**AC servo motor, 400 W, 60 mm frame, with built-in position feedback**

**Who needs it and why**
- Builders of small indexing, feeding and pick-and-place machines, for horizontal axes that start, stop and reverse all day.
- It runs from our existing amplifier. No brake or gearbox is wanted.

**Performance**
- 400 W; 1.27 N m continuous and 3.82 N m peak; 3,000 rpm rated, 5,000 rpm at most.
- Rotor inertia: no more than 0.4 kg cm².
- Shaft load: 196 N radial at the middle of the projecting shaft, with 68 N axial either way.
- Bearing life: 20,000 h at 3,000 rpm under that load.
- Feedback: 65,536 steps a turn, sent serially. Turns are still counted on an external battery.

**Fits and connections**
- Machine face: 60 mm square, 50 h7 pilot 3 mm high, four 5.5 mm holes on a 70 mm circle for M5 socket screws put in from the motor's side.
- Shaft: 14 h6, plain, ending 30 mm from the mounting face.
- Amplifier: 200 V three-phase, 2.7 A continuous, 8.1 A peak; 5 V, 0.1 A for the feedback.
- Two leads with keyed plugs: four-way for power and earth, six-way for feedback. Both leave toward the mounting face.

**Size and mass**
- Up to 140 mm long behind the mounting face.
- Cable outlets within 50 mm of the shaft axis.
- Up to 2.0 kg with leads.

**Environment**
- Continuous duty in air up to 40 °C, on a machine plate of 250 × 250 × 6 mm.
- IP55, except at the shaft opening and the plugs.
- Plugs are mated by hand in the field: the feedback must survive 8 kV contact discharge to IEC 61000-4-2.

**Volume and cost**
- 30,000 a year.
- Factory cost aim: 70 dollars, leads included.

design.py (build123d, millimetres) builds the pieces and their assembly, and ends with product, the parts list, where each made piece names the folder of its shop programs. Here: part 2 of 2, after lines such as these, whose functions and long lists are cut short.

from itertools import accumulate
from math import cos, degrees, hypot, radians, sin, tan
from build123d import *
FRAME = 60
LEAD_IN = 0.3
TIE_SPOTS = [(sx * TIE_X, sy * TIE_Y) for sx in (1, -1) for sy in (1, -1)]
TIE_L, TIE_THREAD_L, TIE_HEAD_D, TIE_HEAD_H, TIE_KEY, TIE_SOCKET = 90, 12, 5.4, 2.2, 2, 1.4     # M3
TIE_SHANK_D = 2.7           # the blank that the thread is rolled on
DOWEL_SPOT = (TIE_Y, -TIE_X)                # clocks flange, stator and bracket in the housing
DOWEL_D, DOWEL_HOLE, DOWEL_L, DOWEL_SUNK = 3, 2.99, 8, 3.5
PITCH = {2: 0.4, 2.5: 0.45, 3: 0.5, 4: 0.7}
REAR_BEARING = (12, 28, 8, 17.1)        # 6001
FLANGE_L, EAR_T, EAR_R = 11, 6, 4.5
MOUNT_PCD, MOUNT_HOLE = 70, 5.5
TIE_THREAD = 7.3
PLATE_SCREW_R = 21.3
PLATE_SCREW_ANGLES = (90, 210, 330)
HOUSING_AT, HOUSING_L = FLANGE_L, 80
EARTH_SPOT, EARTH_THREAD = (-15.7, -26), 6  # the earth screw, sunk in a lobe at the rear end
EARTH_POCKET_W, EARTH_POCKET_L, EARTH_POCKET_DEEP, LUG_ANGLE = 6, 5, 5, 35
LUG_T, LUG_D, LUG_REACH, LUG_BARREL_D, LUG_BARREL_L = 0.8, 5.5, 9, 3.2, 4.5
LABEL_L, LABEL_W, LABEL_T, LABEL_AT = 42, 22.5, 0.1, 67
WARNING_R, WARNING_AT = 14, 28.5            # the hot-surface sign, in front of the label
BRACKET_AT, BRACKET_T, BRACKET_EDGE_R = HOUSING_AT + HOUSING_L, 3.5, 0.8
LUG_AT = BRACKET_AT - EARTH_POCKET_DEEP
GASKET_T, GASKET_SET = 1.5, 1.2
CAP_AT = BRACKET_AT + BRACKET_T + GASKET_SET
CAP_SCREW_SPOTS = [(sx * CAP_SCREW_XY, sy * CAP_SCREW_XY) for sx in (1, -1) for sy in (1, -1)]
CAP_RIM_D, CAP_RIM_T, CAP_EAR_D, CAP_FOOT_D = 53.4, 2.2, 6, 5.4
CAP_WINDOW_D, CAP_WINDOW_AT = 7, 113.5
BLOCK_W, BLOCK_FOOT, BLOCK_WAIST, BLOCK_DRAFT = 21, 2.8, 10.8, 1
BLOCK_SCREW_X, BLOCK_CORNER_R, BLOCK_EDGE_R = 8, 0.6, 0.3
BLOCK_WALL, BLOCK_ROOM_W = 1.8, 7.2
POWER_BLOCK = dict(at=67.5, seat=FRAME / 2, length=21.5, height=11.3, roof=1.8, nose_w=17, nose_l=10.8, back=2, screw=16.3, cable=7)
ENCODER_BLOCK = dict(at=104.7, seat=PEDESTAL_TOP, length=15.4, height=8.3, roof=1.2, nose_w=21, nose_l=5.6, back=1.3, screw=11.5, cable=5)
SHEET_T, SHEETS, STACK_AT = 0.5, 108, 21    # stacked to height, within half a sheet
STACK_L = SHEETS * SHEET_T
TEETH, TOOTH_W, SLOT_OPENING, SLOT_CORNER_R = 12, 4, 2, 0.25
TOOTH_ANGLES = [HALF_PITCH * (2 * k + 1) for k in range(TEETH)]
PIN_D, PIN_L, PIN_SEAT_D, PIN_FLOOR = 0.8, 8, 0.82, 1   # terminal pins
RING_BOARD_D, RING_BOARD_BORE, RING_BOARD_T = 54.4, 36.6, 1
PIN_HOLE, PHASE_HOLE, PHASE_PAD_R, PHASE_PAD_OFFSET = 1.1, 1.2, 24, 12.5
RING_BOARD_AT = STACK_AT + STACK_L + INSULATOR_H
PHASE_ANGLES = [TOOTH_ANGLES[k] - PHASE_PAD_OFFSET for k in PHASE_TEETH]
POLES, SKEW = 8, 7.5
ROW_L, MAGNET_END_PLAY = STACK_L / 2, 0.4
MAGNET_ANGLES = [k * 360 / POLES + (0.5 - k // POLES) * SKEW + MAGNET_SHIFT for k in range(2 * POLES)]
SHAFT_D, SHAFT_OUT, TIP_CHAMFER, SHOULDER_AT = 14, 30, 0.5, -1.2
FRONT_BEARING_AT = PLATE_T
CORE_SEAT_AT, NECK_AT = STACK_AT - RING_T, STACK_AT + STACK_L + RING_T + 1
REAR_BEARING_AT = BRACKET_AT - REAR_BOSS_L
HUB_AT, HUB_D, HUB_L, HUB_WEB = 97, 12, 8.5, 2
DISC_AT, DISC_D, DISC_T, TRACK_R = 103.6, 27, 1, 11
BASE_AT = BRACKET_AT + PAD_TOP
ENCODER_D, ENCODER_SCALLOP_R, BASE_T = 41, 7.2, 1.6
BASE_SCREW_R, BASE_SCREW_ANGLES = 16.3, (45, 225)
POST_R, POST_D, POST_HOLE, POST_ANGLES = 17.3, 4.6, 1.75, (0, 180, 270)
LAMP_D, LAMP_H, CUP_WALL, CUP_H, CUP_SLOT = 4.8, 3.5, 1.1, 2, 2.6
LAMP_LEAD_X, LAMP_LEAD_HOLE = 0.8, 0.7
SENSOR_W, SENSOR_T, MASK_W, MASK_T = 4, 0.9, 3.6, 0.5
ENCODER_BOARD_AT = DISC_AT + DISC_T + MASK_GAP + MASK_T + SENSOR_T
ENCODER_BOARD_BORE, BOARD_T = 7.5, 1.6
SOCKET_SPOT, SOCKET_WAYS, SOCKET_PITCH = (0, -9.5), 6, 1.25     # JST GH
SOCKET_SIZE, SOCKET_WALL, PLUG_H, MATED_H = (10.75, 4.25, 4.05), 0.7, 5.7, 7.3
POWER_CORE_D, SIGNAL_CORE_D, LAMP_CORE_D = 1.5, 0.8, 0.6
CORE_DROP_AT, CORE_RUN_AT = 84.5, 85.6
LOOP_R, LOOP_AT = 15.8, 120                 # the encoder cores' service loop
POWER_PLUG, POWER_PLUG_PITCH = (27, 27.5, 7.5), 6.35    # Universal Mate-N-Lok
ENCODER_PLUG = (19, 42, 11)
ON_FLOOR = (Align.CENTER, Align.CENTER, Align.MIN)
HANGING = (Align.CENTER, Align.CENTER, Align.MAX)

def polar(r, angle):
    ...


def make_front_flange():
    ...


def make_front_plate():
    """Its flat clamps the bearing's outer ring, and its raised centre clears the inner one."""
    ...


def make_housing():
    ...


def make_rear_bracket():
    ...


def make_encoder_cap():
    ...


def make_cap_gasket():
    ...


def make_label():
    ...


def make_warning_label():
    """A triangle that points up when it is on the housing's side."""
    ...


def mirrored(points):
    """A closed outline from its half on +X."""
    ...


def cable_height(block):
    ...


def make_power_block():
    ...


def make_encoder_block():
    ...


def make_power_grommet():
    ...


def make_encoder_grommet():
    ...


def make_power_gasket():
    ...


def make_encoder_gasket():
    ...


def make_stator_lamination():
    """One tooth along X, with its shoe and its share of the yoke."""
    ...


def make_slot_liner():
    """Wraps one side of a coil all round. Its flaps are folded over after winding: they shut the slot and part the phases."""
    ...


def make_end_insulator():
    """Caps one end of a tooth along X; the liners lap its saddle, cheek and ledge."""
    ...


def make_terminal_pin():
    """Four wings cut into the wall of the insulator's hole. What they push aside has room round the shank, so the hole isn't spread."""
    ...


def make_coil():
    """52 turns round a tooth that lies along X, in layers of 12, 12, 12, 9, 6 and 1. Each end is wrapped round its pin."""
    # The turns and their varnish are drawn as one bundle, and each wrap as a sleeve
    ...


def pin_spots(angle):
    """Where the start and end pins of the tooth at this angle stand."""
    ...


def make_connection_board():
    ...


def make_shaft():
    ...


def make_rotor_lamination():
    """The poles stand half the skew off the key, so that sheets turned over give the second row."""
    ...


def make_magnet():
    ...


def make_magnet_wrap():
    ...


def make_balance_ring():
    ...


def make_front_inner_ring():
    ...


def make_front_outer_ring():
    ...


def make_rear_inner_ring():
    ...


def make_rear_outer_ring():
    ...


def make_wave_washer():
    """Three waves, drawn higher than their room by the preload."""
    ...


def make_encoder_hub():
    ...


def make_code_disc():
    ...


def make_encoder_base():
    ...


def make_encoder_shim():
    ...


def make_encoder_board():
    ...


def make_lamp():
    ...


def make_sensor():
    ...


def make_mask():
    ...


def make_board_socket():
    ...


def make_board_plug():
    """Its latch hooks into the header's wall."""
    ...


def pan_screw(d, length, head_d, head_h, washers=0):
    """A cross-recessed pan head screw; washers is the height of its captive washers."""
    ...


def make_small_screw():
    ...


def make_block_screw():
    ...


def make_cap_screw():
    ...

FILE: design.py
def make_frame_screw():
    with BuildPart() as screw:
        Cylinder(TIE_HEAD_D / 2, TIE_HEAD_H, align=ON_FLOOR)
        fillet(screw.edges().sort_by(Axis.Z)[-1], TIE_HEAD_H / 2)
        Cylinder(TIE_SHANK_D / 2, TIE_L, align=HANGING)
        with Locations((0, 0, -TIE_L)):
            Cylinder(3 / 2, TIE_THREAD_L, align=ON_FLOOR)
        with BuildSketch(Plane.XY.offset(TIE_HEAD_H)):
            RegularPolygon(TIE_KEY / 2, 6, major_radius=False)
        extrude(amount=-TIE_SOCKET, mode=Mode.SUBTRACT)
    return screw.part


def make_earth_screw():
    return pan_screw(3, 5.5, 5.5, 2, washers=0.5)


def make_board_screw():
    return pan_screw(2.2, 6.5, 4.2, 1.8)


def socket_screw(d, length, head_d, key, socket):
    """A socket head screw, whose head is as high as its thread is wide."""
    with BuildPart() as screw:
        Cylinder(head_d / 2, d, align=ON_FLOOR)
        Cylinder(d / 2, length, align=HANGING)
        chamfer([screw.edges().sort_by(Axis.Z)[end] for end in (0, -1)], LEAD_IN)
        with BuildSketch(Plane.XY.offset(d)):
            RegularPolygon(key / 2, 6, major_radius=False)
        extrude(amount=-socket, mode=Mode.SUBTRACT)
    return screw.part


def make_hub_screw():
    return socket_screw(3, 8, 5.5, 2.5, 1.6)


def make_plate_screw():
    return socket_screw(2, 6, 3.8, 1.5, 1)


def make_dowel():
    with BuildPart() as dowel:
        Cylinder(DOWEL_D / 2 + 0.005, DOWEL_L, align=ON_FLOOR)      # m6
        chamfer(dowel.edges().filter_by(GeomType.CIRCLE), LEAD_IN)
    return dowel.part


def make_earth_lug():
    barrel = Plane((0, LUG_REACH, LUG_BARREL_D / 2), x_dir=(1, 0, 0), z_dir=(0, -1, 0))
    with BuildPart() as lug:
        with BuildSketch():
            Circle(LUG_D / 2)
            Rectangle(LUG_BARREL_D - 1, LUG_REACH - 1, align=(Align.CENTER, Align.MIN))
            Circle(3.2 / 2, mode=Mode.SUBTRACT)
        extrude(amount=LUG_T)
        with BuildSketch(barrel):
            Circle(LUG_BARREL_D / 2 - 0.1)
            Circle(LUG_BARREL_D / 2 - LUG_T + 0.05, mode=Mode.SUBTRACT)
        extrude(amount=LUG_BARREL_L)
    return lug.part


def make_power_plug():
    """Four silos in a row, the first keyed by a flat, and a latch on each side. The lead enters at the origin's end."""
    width, length, height = POWER_PLUG
    with BuildPart() as plug:
        Box(width, length / 2, height, align=(Align.CENTER, Align.MIN, Align.MIN))
        with BuildSketch(Plane.XZ.offset(-length / 2)):
            with Locations((0, height / 2)), GridLocations(POWER_PLUG_PITCH, 0, 4, 1):
                Circle(2.7)
                Circle(1.7, mode=Mode.SUBTRACT)
            with Locations((1.5 * POWER_PLUG_PITCH + 3.2, height / 2)):
                Rectangle(2, height, mode=Mode.SUBTRACT)
        extrude(amount=-length / 2)
        with BuildSketch(Plane.XY.offset(height / 4)):
            for side in (1, -1):
                latch = [(0, 8), (2.5, 10), (2.5, 19), (3.5, 19), (2.5, 23), (1.3, 23), (1.3, 12), (0, 12)]
                Polygon(*[(side * (width / 2 + x), y) for x, y in latch], align=None)
        extrude(amount=height / 2)
    return plug.part


def make_encoder_plug():
    """A shielded six-way plug, keyed by two cut corners, with a boot at the origin's end."""
    width, length, height = ENCODER_PLUG
    with BuildPart() as plug:
        with BuildSketch():
            Polygon(*mirrored([(height / 2, 0), (height / 2, length / 5), (width / 2, length / 2.5), (width / 2, length - 8)]), align=None)
        extrude(amount=height)
        fillet(plug.edges(), 1.5)
        with BuildSketch(Plane.XZ.offset(8 - length)) as shell:
            with Locations((0, height / 2)):
                Rectangle(11.3, 6.2)
            chamfer(shell.vertices().group_by(Axis.X)[-1], 1.7)
            offset(amount=-0.5, mode=Mode.SUBTRACT)
        extrude(amount=-8)
    return plug.part


# ---------------------------------------------------------------- places

MOTOR = Plane((0, 0, FRAME / 2), x_dir=(-1, 0, 0), z_dir=(0, 1, 0)).location
OVER, END_FOR_END = Rot(0, 180, 0), Rot(180, 0, 0)
POWER_PLUG_PLACE = Location((-62, 80, 0), (0, 0, -42))
ENCODER_PLUG_PLACE = Location((-83, 95, 0), (0, 0, -36))


def at(z, x=0, y=0):
    """A place in the motor: z behind the mounting face."""
    return MOTOR * Pos(x, y, z)


def on_block(block, x=0, y=0, z=0):
    """A place measured from the underside of a cable block, at its front face."""
    return Pos(x, block["at"] + y, FRAME / 2 + block["seat"] + GASKET_SET + z)


def lead(d, finish, points, start, end):
    """A cable through points, which leaves along start and arrives along end."""
    points = [Vector(p) for p in points]
    steps = [b - a for a, b in zip(points, points[1:])]
    ways = [Vector(start), *[a.normalized() * b.length + b.normalized() * a.length for a, b in zip(steps, steps[1:])], Vector(end)]
    return {"d": d, "finish": finish, "through": [["frame", [*p], [*way.normalized()]] for p, way in zip(points, ways)]}


def core(d, finish, *corners):
    """An insulated core that is laid from corner to corner in the motor, with bends of over three diameters."""
    path = FilletPolyline(*[at(z, x, y).position for x, y, z in corners], radius=3.2 * d).wire()
    lengths = [0, *accumulate(edge.length for edge in path.order_edges())]
    return {"d": d, "finish": finish, "through": [["frame", [*(path @ (s / lengths[-1]))], [*(path % (s / lengths[-1]))]] for s in lengths]}


def power_core(lane, finish, turn, *corners):
    """A core of the power cable: out of the jacket, down through the housing's window to turn, and on along the corners."""
    x, (_, y, z) = lane * (POWER_CORE_D + 0.1), jacket_end(POWER_BLOCK)
    return core(POWER_CORE_D, finish, (x, y, z), (x, y, CORE_DROP_AT), (x, turn, CORE_DROP_AT), *corners)


def phase_core(lane, finish, turn, r, angle):
    """It runs round over the connection board at radius r, and comes down on its pad at that angle."""
    run = [(*polar(r, a), CORE_RUN_AT) for a in range(122, int(angle) - 22, 20)]
    return power_core(lane, finish, turn, *run, (*polar((r + PHASE_PAD_R) / 2, angle - 13), CORE_RUN_AT + 0.5),
                      (*polar(PHASE_PAD_R, angle), RING_BOARD_AT + RING_BOARD_T))


def earth_core():
    """It runs round the other way, and is long enough for its lug to be held outside the housing."""
    on_lug = lambda reach: Vector(*EARTH_SPOT, LUG_AT + LUG_BARREL_D / 2) + Vector(polar(reach, LUG_ANGLE))
    run = [(*polar(21.5, a), CORE_RUN_AT) for a in range(45, -61, -21)]
    return power_core(1.5, "green plastic", 21, *run, on_lug(LUG_REACH + 3.5), on_lug(LUG_REACH - LUG_BARREL_L / 2))


def signal_core(way, finish):
    """A core of the encoder cable: down through the cap's window, once round the cap, and to its way in the plug."""
    x, row, (_, y, z) = (way // 2 - 1) * (SIGNAL_CORE_D + 0.2), way % 2 - 0.5, jacket_end(ENCODER_BLOCK)
    pin_x, pin_y = SOCKET_SPOT[0] + (way - (SOCKET_WAYS - 1) / 2) * SOCKET_PITCH, SOCKET_SPOT[1]
    r, steps = LOOP_R + x, 12
    loop = [(*polar(r / cos(radians(180 / steps)), 90 - (k + 0.5) * 360 / steps), CAP_WINDOW_AT + row + (LOOP_AT - CAP_WINDOW_AT) * (k - 1) / (steps - 3))
            for k in range(1, steps - 1)]
    return core(SIGNAL_CORE_D, finish, (x, y + row, z), (x, y + row, CAP_WINDOW_AT + row), (x, r + 1, CAP_WINDOW_AT + row), *loop,
                (pin_x, r + x, LOOP_AT + row), (pin_x, pin_y, LOOP_AT + row), (pin_x, pin_y, ENCODER_BOARD_AT + BOARD_T + MATED_H))


def jacket_end(block):
    """Where a cable's jacket ends behind its grommet, in the motor's coordinates."""
    return 0, block["seat"] + GASKET_SET + cable_height(block), block["at"] + block["nose_l"] - BLOCK_WALL


def names(piece, count):
    return [f"{piece}-{k + 1}" for k in range(count)]


def put(copies, way, travel):
    return {"put": [copies] if isinstance(copies, str) else copies, "from": way, "travel": travel}


if __name__ == "__main__":
    stator_sheet, rotor_sheet, insulator, liner = make_stator_lamination(), make_rotor_lamination(), make_end_insulator(), make_slot_liner()
    coil, magnet, ring, dowel = make_coil(), make_magnet(), make_balance_ring(), make_dowel()
    small_screw, block_screw, cap_screw, plate_screw = make_small_screw(), make_block_screw(), make_cap_screw(), make_plate_screw()
    frame_screw, board_screw, pin, shim = make_frame_screw(), make_board_screw(), make_terminal_pin(), make_encoder_shim()
    stack_end, board_top = STACK_AT + STACK_L, ENCODER_BOARD_AT + BOARD_T
    teeth = [Rot(0, 0, a) for a in TOOTH_ANGLES]

    assembly = Compound(children=[
        at(0) * make_front_flange(),  # Front flange-1
        at(0) * make_front_plate(),  # Front plate-1
        *[at(0, *polar(PLATE_SCREW_R, a)) * OVER * plate_screw for a in PLATE_SCREW_ANGLES],  # Plate screw
        at(HOUSING_AT) * make_housing(),  # Housing-1
        Pos(FRAME / 2, LABEL_AT, FRAME / 2) * Rot(0, 90, 0) * make_label(),  # Label-1
        Pos(FRAME / 2, WARNING_AT, FRAME / 2) * Rot(0, 90, 0) * make_warning_label(),  # Warning label-1
        at(BRACKET_AT) * make_rear_bracket(),  # Rear bracket-1
        *[at(z, *DOWEL_SPOT) * dowel for z in (FLANGE_L - DOWEL_SUNK, BRACKET_AT + DOWEL_SUNK - DOWEL_L)],  # Dowel
        *[at(BRACKET_AT + BRACKET_T, *spot) * frame_screw for spot in TIE_SPOTS],  # Frame screw
        at(LUG_AT, *EARTH_SPOT) * Rot(0, 0, LUG_ANGLE - 90) * make_earth_lug(),  # Earth lug-1
        at(LUG_AT + LUG_T, *EARTH_SPOT) * make_earth_screw(),  # Earth screw-1
        *[at(STACK_AT + k * SHEET_T) * tooth * stator_sheet for tooth in teeth for k in range(SHEETS)],  # Stator lamination
        *[at(STACK_AT + STACK_L / 2) * tooth * side * liner for tooth in teeth for side in (Rot(), END_FOR_END)],  # Slot liner
        *[at(z) * tooth * end * insulator for tooth in teeth for z, end in ((STACK_AT, END_FOR_END), (stack_end, Rot()))],  # End insulator
        *[at(stack_end + PIN_FLOOR, *spot) * pin for a in TOOTH_ANGLES for spot in pin_spots(a)],  # Terminal pin
        *[at(STACK_AT) * tooth * coil for tooth in teeth],  # Coil
        at(RING_BOARD_AT) * make_connection_board(),  # Connection board-1
        at(0) * make_shaft(),  # Shaft-1
        *[at(STACK_AT + k * SHEET_T) * rotor_sheet for k in range(SHEETS // 2)],  # Rotor lamination
        *[at(STACK_AT + (k + 1) * SHEET_T) * OVER * rotor_sheet for k in range(SHEETS // 2, SHEETS)],  # Rotor lamination
        *[at(STACK_AT + k // POLES * ROW_L + MAGNET_END_PLAY / 2) * Rot(0, 0, a) * magnet for k, a in enumerate(MAGNET_ANGLES)],  # Magnet
        at(STACK_AT) * make_magnet_wrap(),  # Magnet wrap-1
        *[at(z) * ring for z in (CORE_SEAT_AT, stack_end)],  # Balance ring
        at(FRONT_BEARING_AT) * make_front_inner_ring(),  # Front bearing inner-1
        at(FRONT_BEARING_AT) * make_front_outer_ring(),  # Front bearing outer-1
        at(REAR_BEARING_AT) * make_rear_inner_ring(),  # Rear bearing inner-1
        at(REAR_BEARING_AT) * make_rear_outer_ring(),  # Rear bearing outer-1
        at(REAR_BEARING_AT + REAR_BEARING[2]) * make_wave_washer(),  # Wave washer-1
        at(BASE_AT) * make_encoder_base(),  # Encoder base-1
        *[at(BASE_AT + BASE_T, *polar(BASE_SCREW_R, a)) * small_screw for a in BASE_SCREW_ANGLES],  # Base screw
        at(BASE_AT + BASE_T, 0, TRACK_R) * make_lamp(),  # Encoder lamp-1
        at(HUB_AT) * make_encoder_hub(),  # Encoder hub-1
        at(DISC_AT) * make_code_disc(),  # Code disc-1
        at(HUB_AT + HUB_L) * make_hub_screw(),  # Hub screw-1
        *[at(ENCODER_BOARD_AT, *polar(POST_R, a)) * shim for a in POST_ANGLES],  # Encoder shim
        at(ENCODER_BOARD_AT) * make_encoder_board(),  # Encoder board-1
        at(ENCODER_BOARD_AT, 0, TRACK_R) * make_sensor(),  # Encoder sensor-1
        at(ENCODER_BOARD_AT - SENSOR_T, 0, TRACK_R) * make_mask(),  # Encoder mask-1
        at(board_top, *SOCKET_SPOT) * make_board_socket(),  # Board socket-1
        at(board_top, *SOCKET_SPOT) * make_board_plug(),  # Board plug-1
        *[at(board_top, *polar(POST_R, a)) * board_screw for a in POST_ANGLES],  # Board screw
        at(BRACKET_AT + BRACKET_T) * make_cap_gasket(),  # Cap gasket-1
        at(CAP_AT) * make_encoder_cap(),  # Encoder cap-1
        *[at(CAP_AT + CAP_RIM_T, *spot) * cap_screw for spot in CAP_SCREW_SPOTS],  # Cap screw
        on_block(POWER_BLOCK, z=-GASKET_SET) * make_power_gasket(),  # Power gasket-1
        on_block(POWER_BLOCK) * make_power_grommet(),  # Power grommet-1
        on_block(POWER_BLOCK) * make_power_block(),  # Power block-1
        on_block(ENCODER_BLOCK, z=-GASKET_SET) * make_encoder_gasket(),  # Encoder gasket-1
        on_block(ENCODER_BLOCK) * make_encoder_grommet(),  # Encoder grommet-1
        on_block(ENCODER_BLOCK) * make_encoder_block(),  # Encoder block-1
        *[on_block(b, side * BLOCK_SCREW_X, b["screw"], BLOCK_FOOT) * block_screw for b in (POWER_BLOCK, ENCODER_BLOCK) for side in (1, -1)],  # Block screw
        POWER_PLUG_PLACE * make_power_plug(),  # Power plug-1
        ENCODER_PLUG_PLACE * make_encoder_plug(),  # Encoder plug-1
    ])

    FRONT, REAR, UP, DOWN = [0, -1, 0], [0, 1, 0], [0, 0, 1], [0, 0, -1]
    BLACK = "#262b2b paint"
    stator_sheets, rotor_sheets = names("Stator lamination", TEETH * SHEETS), names("Rotor lamination", SHEETS)
    coils, magnets, shims, block_screws = names("Coil", TEETH), names("Magnet", 2 * POLES), names("Encoder shim", 3), names("Block screw", 4)
    by_tooth = lambda copies: [copies[k * len(copies) // TEETH:(k + 1) * len(copies) // TEETH] for k in range(TEETH)]
    packs, liners, insulators, pins = map(by_tooth, (stator_sheets, *[names(piece, 2 * TEETH) for piece in ("Slot liner", "End insulator", "Terminal pin")]))
    outward = lambda angle: [-cos(radians(angle)), 0, sin(radians(angle))]
    stacked = lambda sheets: [{"put": sheets[:1]}, *[put(sheet, REAR, 5) for sheet in sheets[1:]]]
    made = lambda folder, material, finish, **more: {"folder": folder, "material": material, "finish": finish, **more}
    outlet = lambda cable, screws: [*[put(f"{cable} {part}-1", UP, 15) for part in ("gasket", "grommet", "block")], put(screws, UP, 20)]
    thread = lambda male, d, start, end: {"male": male, "d": d, "pitch": PITCH[d], "from": start, "to": end}

    power_start, encoder_start = [(MOTOR * Pos(jacket_end(block))).position for block in (POWER_BLOCK, ENCODER_BLOCK)]
    power_way = [power_start, (0, 62, power_start.Z), (-1, 46, 66), (-5, 34, 68), (-11, 25, 68.5), (-19, 17, 68), (-29, 11.5, 66), (-45, 6, 58),
                 (-52, 5, 48), (-61, 4.5, 30), (-70, 4, 22), (-86, 8, 15), (-98, 27, 8), (-89, 49, 4),
                 (POWER_PLUG_PLACE * Pos(0, 0, POWER_PLUG[2] / 2)).position]
    encoder_way = [encoder_start, (0, 104, encoder_start.Z + 0.3), (0.2, 97, 70.9), (-2.4, 91, 75.9), (-8, 85.5, 75.4), (-13, 79.5, 72.5),
                   (-16, 71, 70.7), (-22, 52, 72.3), (-29, 34.5, 69), (-38, 18, 56), (-47, 7, 36), (-53, 0, 24), (-70, -8, 13.5), (-91, -3, 11),
                   (-103, 16, 8), (-106, 36, 5), (-101, 62, 3), (ENCODER_PLUG_PLACE * Pos(0, 0, ENCODER_PLUG[2] / 2)).position]
    lamp_lead_at = BASE_AT + BASE_T + 1
    cables = [
        lead(POWER_BLOCK["cable"], "black rubber", power_way, FRONT, Plane(POWER_PLUG_PLACE).y_dir),
        lead(ENCODER_BLOCK["cable"], "black rubber", encoder_way, FRONT, Plane(ENCODER_PLUG_PLACE).y_dir),
        phase_core(-1.5, "red plastic", 23.4, 23, PHASE_ANGLES[0]),
        phase_core(-0.5, "white plastic", 21.8, 21.3, PHASE_ANGLES[1]),
        phase_core(0.5, "black plastic", 20.2, 19.6, PHASE_ANGLES[2]),
        earth_core(),
        *[signal_core(way, f"{colour} plastic") for way, colour in enumerate(("red", "black", "orange", "white", "blue", "grey"))],
        *[core(LAMP_CORE_D, colour, (x, TRACK_R + LAMP_D / 2, lamp_lead_at), (x, POST_R, lamp_lead_at), (x, POST_R, ENCODER_BOARD_AT + BOARD_T))
          for x, colour in ((LAMP_LEAD_X, "red plastic"), (-LAMP_LEAD_X, "black plastic"))],
    ]

    product = {
        "name": "AC servo motor, 60 mm frame, 400 W",
        "yearly": 30000,
        "pieces": {
            "Front flange": made("front_flange", "aluminium A380", "aluminium",
                                 threads=[thread(False, 3, [x, y, FLANGE_L], [x, y, FLANGE_L - TIE_THREAD]) for x, y in TIE_SPOTS]),
            "Front plate": made("front_plate", "steel DC01", "#c4bd82 zinc steel"),
            "Housing": made("housing", "aluminium 6063-T6", BLACK),
            "Rear bracket": made("rear_bracket", "aluminium A380", BLACK),
            "Encoder cap": made("encoder_cap", "zinc", BLACK),
            "Shaft": made("shaft", "steel C45", "steel"),
            "Stator lamination": made("stator_lamination", "electrical steel M400-50A", "steel"),
            "Rotor lamination": made("rotor_lamination", "electrical steel M400-50A", "steel"),
            "End insulator": made("end_insulator", "PBT-GF30 V0", "#e8e0c8 plastic"),
            "Connection board": made("connection_board", "FR4", "green"),
            "Balance ring": made("balance_ring", "brass C360", "brass"),
            "Encoder base": made("encoder_base", "PBT-GF30", "black plastic"),
            "Encoder hub": made("encoder_hub", "aluminium 6061-T6", "aluminium"),
            "Encoder board": made("encoder_board", "FR4", "green"),
            "Power block": made("power_block", "PBT-GF30 V0", "#1e2224 plastic"),
            "Encoder block": made("encoder_block", "PBT-GF30 V0", "#1e2224 plastic"),
            "Power grommet": made("power_grommet", "rubber NBR", "black rubber"),
            "Encoder grommet": made("encoder_grommet", "rubber NBR", "black rubber"),
            "Power gasket": made("power_gasket", "rubber NBR", "black rubber"),
            "Encoder gasket": made("encoder_gasket", "rubber NBR", "black rubber"),
            "Cap gasket": made("cap_gasket", "rubber NBR", "black rubber"),
            "Frame screw": made("frame_screw", "bolt steel 23MnB4", "zinc steel", threads=[thread(True, 3, [0, 0, TIE_THREAD_L - TIE_L], [0, 0, -TIE_L])]),
            "Label": made("label", "PET", "white plastic"),
            "Warning label": {"bought": "hot surface warning label, ISO 7010 W017, 24 mm, self-adhesive polyester", "material": "PET",
                              "finish": "#f2c200 plastic", "grams": 0.04},
            # Wire, film and tape are bought on reels; the maker winds, cuts and folds them on the stator and rotor
            "Coil": {"bought": "enamelled copper winding wire 0.6 mm grade 2, class H, 7.1 m: 52 turns, 0.43 ohm, 2.7 A",
                     "material": "copper", "finish": "copper", "grams": 18.2},
            "Slot liner": {"bought": "polyester laminate slot insulation DMD 0.15 mm, class F, creased", "material": "PET", "finish": "white plastic",
                           "grams": 0.3},
            "Terminal pin": {"bought": "coil former terminal pin 0.8 x 8, tinned phosphor bronze, star-swaged", "material": "phosphor bronze", "finish": "tin",
                             "grams": 0.035},
            "Magnet": {"bought": "neodymium arc magnet N48SH, crowned, nickel-plated, 26.6 x 8.8 x 3",
                       "material": "neodymium", "finish": "nickel", "grams": 4.3},
            "Magnet wrap": {"bought": "resin-impregnated glass banding tape 0.2 mm", "material": "glass fibre", "finish": "#d8cc98 plastic", "grams": 1.8},
            "Front bearing inner": {"bought": "BEARING 6202"},
            "Front bearing outer": {"bought": "BEARING 6202"},
            "Rear bearing inner": {"bought": "BEARING 6001"},
            "Rear bearing outer": {"bought": "BEARING 6001"},
            "Wave washer": {"bought": "bearing preload wave washer 27.4 x 20 x 0.35, three waves, 2.3 free, 90 N at 1.5",
                            "material": "spring steel", "finish": "blackened steel", "flexible": True, "grams": 0.75},
            "Code disc": {"bought": "chrome-on-glass encoder disc 27 x 12.5 x 1, 16 bit", "material": "glass", "finish": "clear", "grams": 1.2},
            "Encoder mask": {"bought": "chrome-on-glass encoder reticle 3.6 x 3.6 x 0.5", "material": "glass", "finish": "clear", "grams": 0.02},
            "Encoder shim": {"bought": "stainless shim washer 2.3 x 4.5, 0.1 to 0.9 thick", "material": "stainless steel", "finish": "steel", "grams": 0.05},
            "Encoder lamp": {"bought": "collimated infrared LED 850 nm, 1.5 V 20 mA, with flying leads", "finish": "nickel", "grams": 0.3},
            "Encoder sensor": {"bought": "optical encoder photodiode array, QFN 4 x 4, 3.3 V 10 mA, with standby", "finish": "black plastic", "grams": 0.05},
            "Board socket": {"bought": "JST BM06B-GHS-TBT six-way header, keyed, 50 V 1 A", "finish": "white plastic", "grams": 0.3},
            "Board plug": {"bought": "JST GHR-06V-S six-way plug, keyed and latched, 50 V 1 A", "finish": "white plastic", "grams": 0.2},
            "Power plug": {"bought": "Universal Mate-N-Lok four-way plug, keyed, 600 V 12 A", "finish": "white plastic", "grams": 8},
            "Encoder plug": {"bought": "shielded six-way encoder plug, keyed, 30 V 1 A", "finish": "black plastic", "grams": 14},
            "Earth lug": {"bought": "crimp ring terminal 1.25-3, tinned copper", "material": "copper", "finish": "tin", "grams": 0.35},
            "Dowel": {"bought": "ISO2338 3x8"},
            "Plate screw": {"bought": "socket head screw M2x6, class 12.9, blackened", "material": "steel", "finish": "blackened steel", "grams": 0.3,
                            "threads": [thread(True, 2, [0, 0, 0], [0, 0, -6])]},
            "Base screw": {"bought": "ISO7045 M2x6", "finish": "zinc steel"},
            "Cap screw": {"bought": "ISO7045 M2.5x8", "finish": "zinc steel"},
            "Earth screw": {"bought": "JIS B1188 pan head screw M3x6 with captive toothed washer", "material": "steel", "finish": "zinc steel", "grams": 0.6,
                            "threads": [thread(True, 3, [0, 0, 0], [0, 0, -5.5])]},
            "Hub screw": {"bought": "ISO4762 M3x8"},
            "Board screw": {"bought": "TAPPING 2.2x6.5", "finish": "zinc steel"},
            "Block screw": {"bought": "JIS B1188 pan head screw M2x8 with captive washers", "material": "steel", "finish": "zinc steel", "grams": 0.35,
                            "threads": [thread(True, 2, [0, 0, 0], [0, 0, -7.2])]},
        },
        "bodies": {
            "frame": ["Housing-1"],
            "rotor": ["Shaft-1", *rotor_sheets, *magnets, "Magnet wrap-1", *names("Balance ring", 2), "Front bearing inner-1", "Rear bearing inner-1",
                      "Encoder hub-1", "Code disc-1", "Hub screw-1"],
        },
        "joins": [
            # All stacks are bonded by their varnish.
            *[[a, b, "glue"] for stack in (*packs, rotor_sheets) for a, b in zip(stack, stack[1:])],
            *[[pack[SHEETS // 2], "Housing-1", "glue"] for pack in packs],
            *[[sheet, "Shaft-1", "press"] for sheet in rotor_sheets],
            *[[c, end, "tie"] for c, ends in zip(coils, insulators) for end in ends],
            *[join for c, (_, rear), pair in zip(coils, insulators, pins) for p in pair
              for join in ([p, rear, "press"], [c, p, "solder"], [p, "Connection board-1", "solder"])],
            *[[m, rotor_sheets[SHEETS // 4 + k // POLES * SHEETS // 2], "glue"] for k, m in enumerate(magnets)],
            *[["Magnet wrap-1", m, "glue"] for m in magnets],
            *[[part, "Shaft-1", "press"] for part in (*names("Balance ring", 2), "Front bearing inner-1", "Rear bearing inner-1")],
            ["Dowel-1", "Front flange-1", "press"], ["Dowel-2", "Rear bracket-1", "press"],
            ["Code disc-1", "Encoder hub-1", "glue"], ["Encoder lamp-1", "Encoder base-1", "glue"], ["Encoder mask-1", "Encoder sensor-1", "glue"],
            *[[s, other, "glue"] for s in shims for other in ("Encoder base-1", "Encoder board-1")],
            ["Encoder sensor-1", "Encoder board-1", "solder"], ["Board socket-1", "Encoder board-1", "solder"],
            ["Board plug-1", "Board socket-1", "snap"],
            # Thread locker, which also seals the through holes under the blocks. The hub's screw is tightened to 0.6 N m, the plate's to 0.5.
            *[[screw, tapped, "glue"] for screws, tapped in (
                (names("Plate screw", 3), "Front flange-1"), (names("Frame screw", 4), "Front flange-1"), (["Hub screw-1"], "Shaft-1"),
                (names("Base screw", 2), "Rear bracket-1"), (names("Cap screw", 4), "Rear bracket-1"),
                (block_screws[:2], "Housing-1"), (block_screws[2:], "Encoder cap-1")) for screw in screws],
            # Anaerobic sealant closes the housing's bare ends, where metal still bears on metal and earths flange and bracket.
            # It also lies under the frame screws' heads, and is neither drawn nor a join
            ["Label-1", "Housing-1", "glue"], ["Warning label-1", "Housing-1", "glue"],
        ],
        "joints": [{"name": "shaft", "type": "hinge", "on": "frame", "moves": "rotor", "at": [0, 0, FRAME / 2], "axis": FRONT}],
        # With the magnets at 100 C, 2.7 A give 1.36 N m and 8.1 A give 3.88. At 5000 rpm, the most, the back EMF is 170 V when cold.
        # A phase has 1.72 ohm. At the rated load it loses 66 W (49 in the copper), and rises 78 K on a plate of 250 x 250 x 6: class B, in class F materials.
        "drives": [{"joint": "shaft", "by": [stator_sheets[SHEETS // 4], "Magnet-1"], "rated": 1.27, "peak": 3.82, "speed": 30000, "brake": False}],
        "tools": [{"on": "Shaft-1", "at": [0, -SHAFT_OUT / 2, FRAME / 2], "payload_kg": 20}],
        # Rails, all from the amplifier, which holds the fuses and limits the current; its contactor and stop button cut the first:
        #   U, V, W   200 V three-phase, 2.7 A rated, 8.1 A peak: power plug, 0.5 mm2 cores, connection board, four coils a phase, star point
        #   earth     power plug, green core, ring lug under its own screw and toothed washer in the housing, which grips the stator
        #   5 V       0.1 A: encoder plug, ways 1 and 2 of the board's socket; a regulator gives 3.3 V to sensor, lamp, controller and line driver
        #   3.6 V     battery for the turn counter, under 1 mA, with the line driver off and lamp and sensor pulsed: ways 3 and 4
        #   data      RS-485 pair: ways 5 and 6, over a TVS array beside the socket to the terminator and the line driver
        "cables": cables,
        # The outer plugs are listed last, but each lead goes in with its grommet and already carries its plug. The earth lug is crimped beforehand and
        # passes the bush first; the encoder's contacts pass their bush and then go into their plug
        "order": [
            # Each tooth is wound in the open, with its liners' flaps spread. The winder anchors the wire on the pins, which are then dip-soldered.
            *[{"group": f"tooth {k + 1}", "steps": [
                *stacked(packs[k]), put(insulators[k][0], FRONT, 10), put(insulators[k][1], REAR, 10), put(pins[k], REAR, 10),
                *[put(film, outward(a + side * 90), 10) for film, side in zip(liners[k], (1, -1))],
                {"put": [coils[k]], "in_place": "wound"}]} for k, a in enumerate(TOOTH_ANGLES)],
            # The teeth are closed round a mandrel; the stator is varnished with its board on.
            {"group": "stator", "steps": [
                {"put": ["@tooth 1"]}, *[put(f"@tooth {k + 1}", REAR, STACK_L + 20) for k in range(1, TEETH)], put("Connection board-1", REAR, 10)]},
            # The power cores are soldered and the earth screwed down through the housing's open rear end.
            {"group": "wound housing", "steps": [
                {"put": ["Housing-1"]}, put("@stator", REAR, HOUSING_L), *outlet("Power", block_screws[:2]),
                put("Earth lug-1", REAR, 10), put("Earth screw-1", REAR, 15)]},
            {"group": "rotor core", "steps": stacked(rotor_sheets)},
            {"group": "rotor", "steps": [
                {"put": ["Shaft-1"]}, put("Balance ring-1", REAR, 90), put("@rotor core", REAR, 85),
                *[put(m, outward(a), 10) for m, a in zip(magnets, MAGNET_ANGLES)], put("Balance ring-2", REAR, 40),
                {"put": ["Magnet wrap-1"], "in_place": "wound"},
                put(["Front bearing inner-1", "Front bearing outer-1"], FRONT, 50), put(["Rear bearing inner-1", "Rear bearing outer-1"], REAR, 25)]},
            {"group": "bracket", "steps": [{"put": ["Rear bracket-1"]}, put("Dowel-2", FRONT, 10), put("Wave washer-1", FRONT, 15)]},
            {"group": "board", "steps": [
                {"put": ["Encoder board-1"]}, put("Encoder sensor-1", FRONT, 5), put("Encoder mask-1", FRONT, 5), put("Board socket-1", REAR, 5)]},
            {"group": "cap", "steps": [{"put": ["Encoder cap-1"]}, *outlet("Encoder", block_screws[2:])]},
            {"put": ["Front flange-1"]}, put("Dowel-1", REAR, 10), put("@rotor", FRONT, 110),
            put("Front plate-1", FRONT, 35), put(names("Plate screw", 3), FRONT, 12),
            put("@wound housing", REAR, 100), put("@bracket", REAR, 25), put(names("Frame screw", 4), REAR, 95),
            put("Cap gasket-1", REAR, 15), put("Encoder base-1", REAR, 12), put(names("Base screw", 2), REAR, 15), put("Encoder lamp-1", REAR, 10),
            put("Encoder hub-1", REAR, 12), put("Hub screw-1", REAR, 12),
            # The shaft is turned under a microscope, the disc is nudged until its tracks run true within 0.003, and its glue is cured by UV light.
            put("Code disc-1", REAR, 8),
            # The disc's height over the posts and the mask's over the board are gauged, and give the shims' thickness.
            put(shims, REAR, 5),
            # With the shaft running, a stage shifts the board by its scallops until sine, cosine and code tracks read true, within 0.01. The screws are
            # then tightened and the glue cured; the controller stores the magnets' angle and what is left of the error once a turn.
            put("@board", REAR, 10), put(names("Board screw", 3), REAR, 15),

            # The cores have 125 free inside the cap, which is held beside the motor for plugging, and coils them in as it is turned once and put on.
            put("Board plug-1", REAR, 8), put("@cap", REAR, 25), put(names("Cap screw", 4), REAR, 35),
            put("Label-1", [1, 0, 0], 5), put("Warning label-1", [1, 0, 0], 5), put(["Power plug-1", "Encoder plug-1"], UP, 20),
        ],
        "show": [{"move": {"shaft": 180}, "seconds": 1}, {"move": {"shaft": -180}, "seconds": 1.5}, {"move": {"shaft": 1440}, "seconds": 3.5, "steady": True}],
        # The mass is with both leads. The 200 V are the amplifier's output, not the mains, and IP55 leaves out shaft and plugs
        "spec": {
            "grams": 1800, "volts": 200, "watts": 400, "ip": 55, "mates": [["Front flange-1", f"PCD {MOUNT_PCD}"]],
            "loads": [{"on": "Shaft-1", "newtons": 196, "way": DOWN, "at": [0, -SHAFT_OUT / 2, FRAME / 2]},
                      {"on": "Shaft-1", "newtons": 68, "way": REAR, "at": [0, -SHAFT_OUT, FRAME / 2]},
                      {"joint": "shaft", "newton_metres": 3.82}],
        },
    }
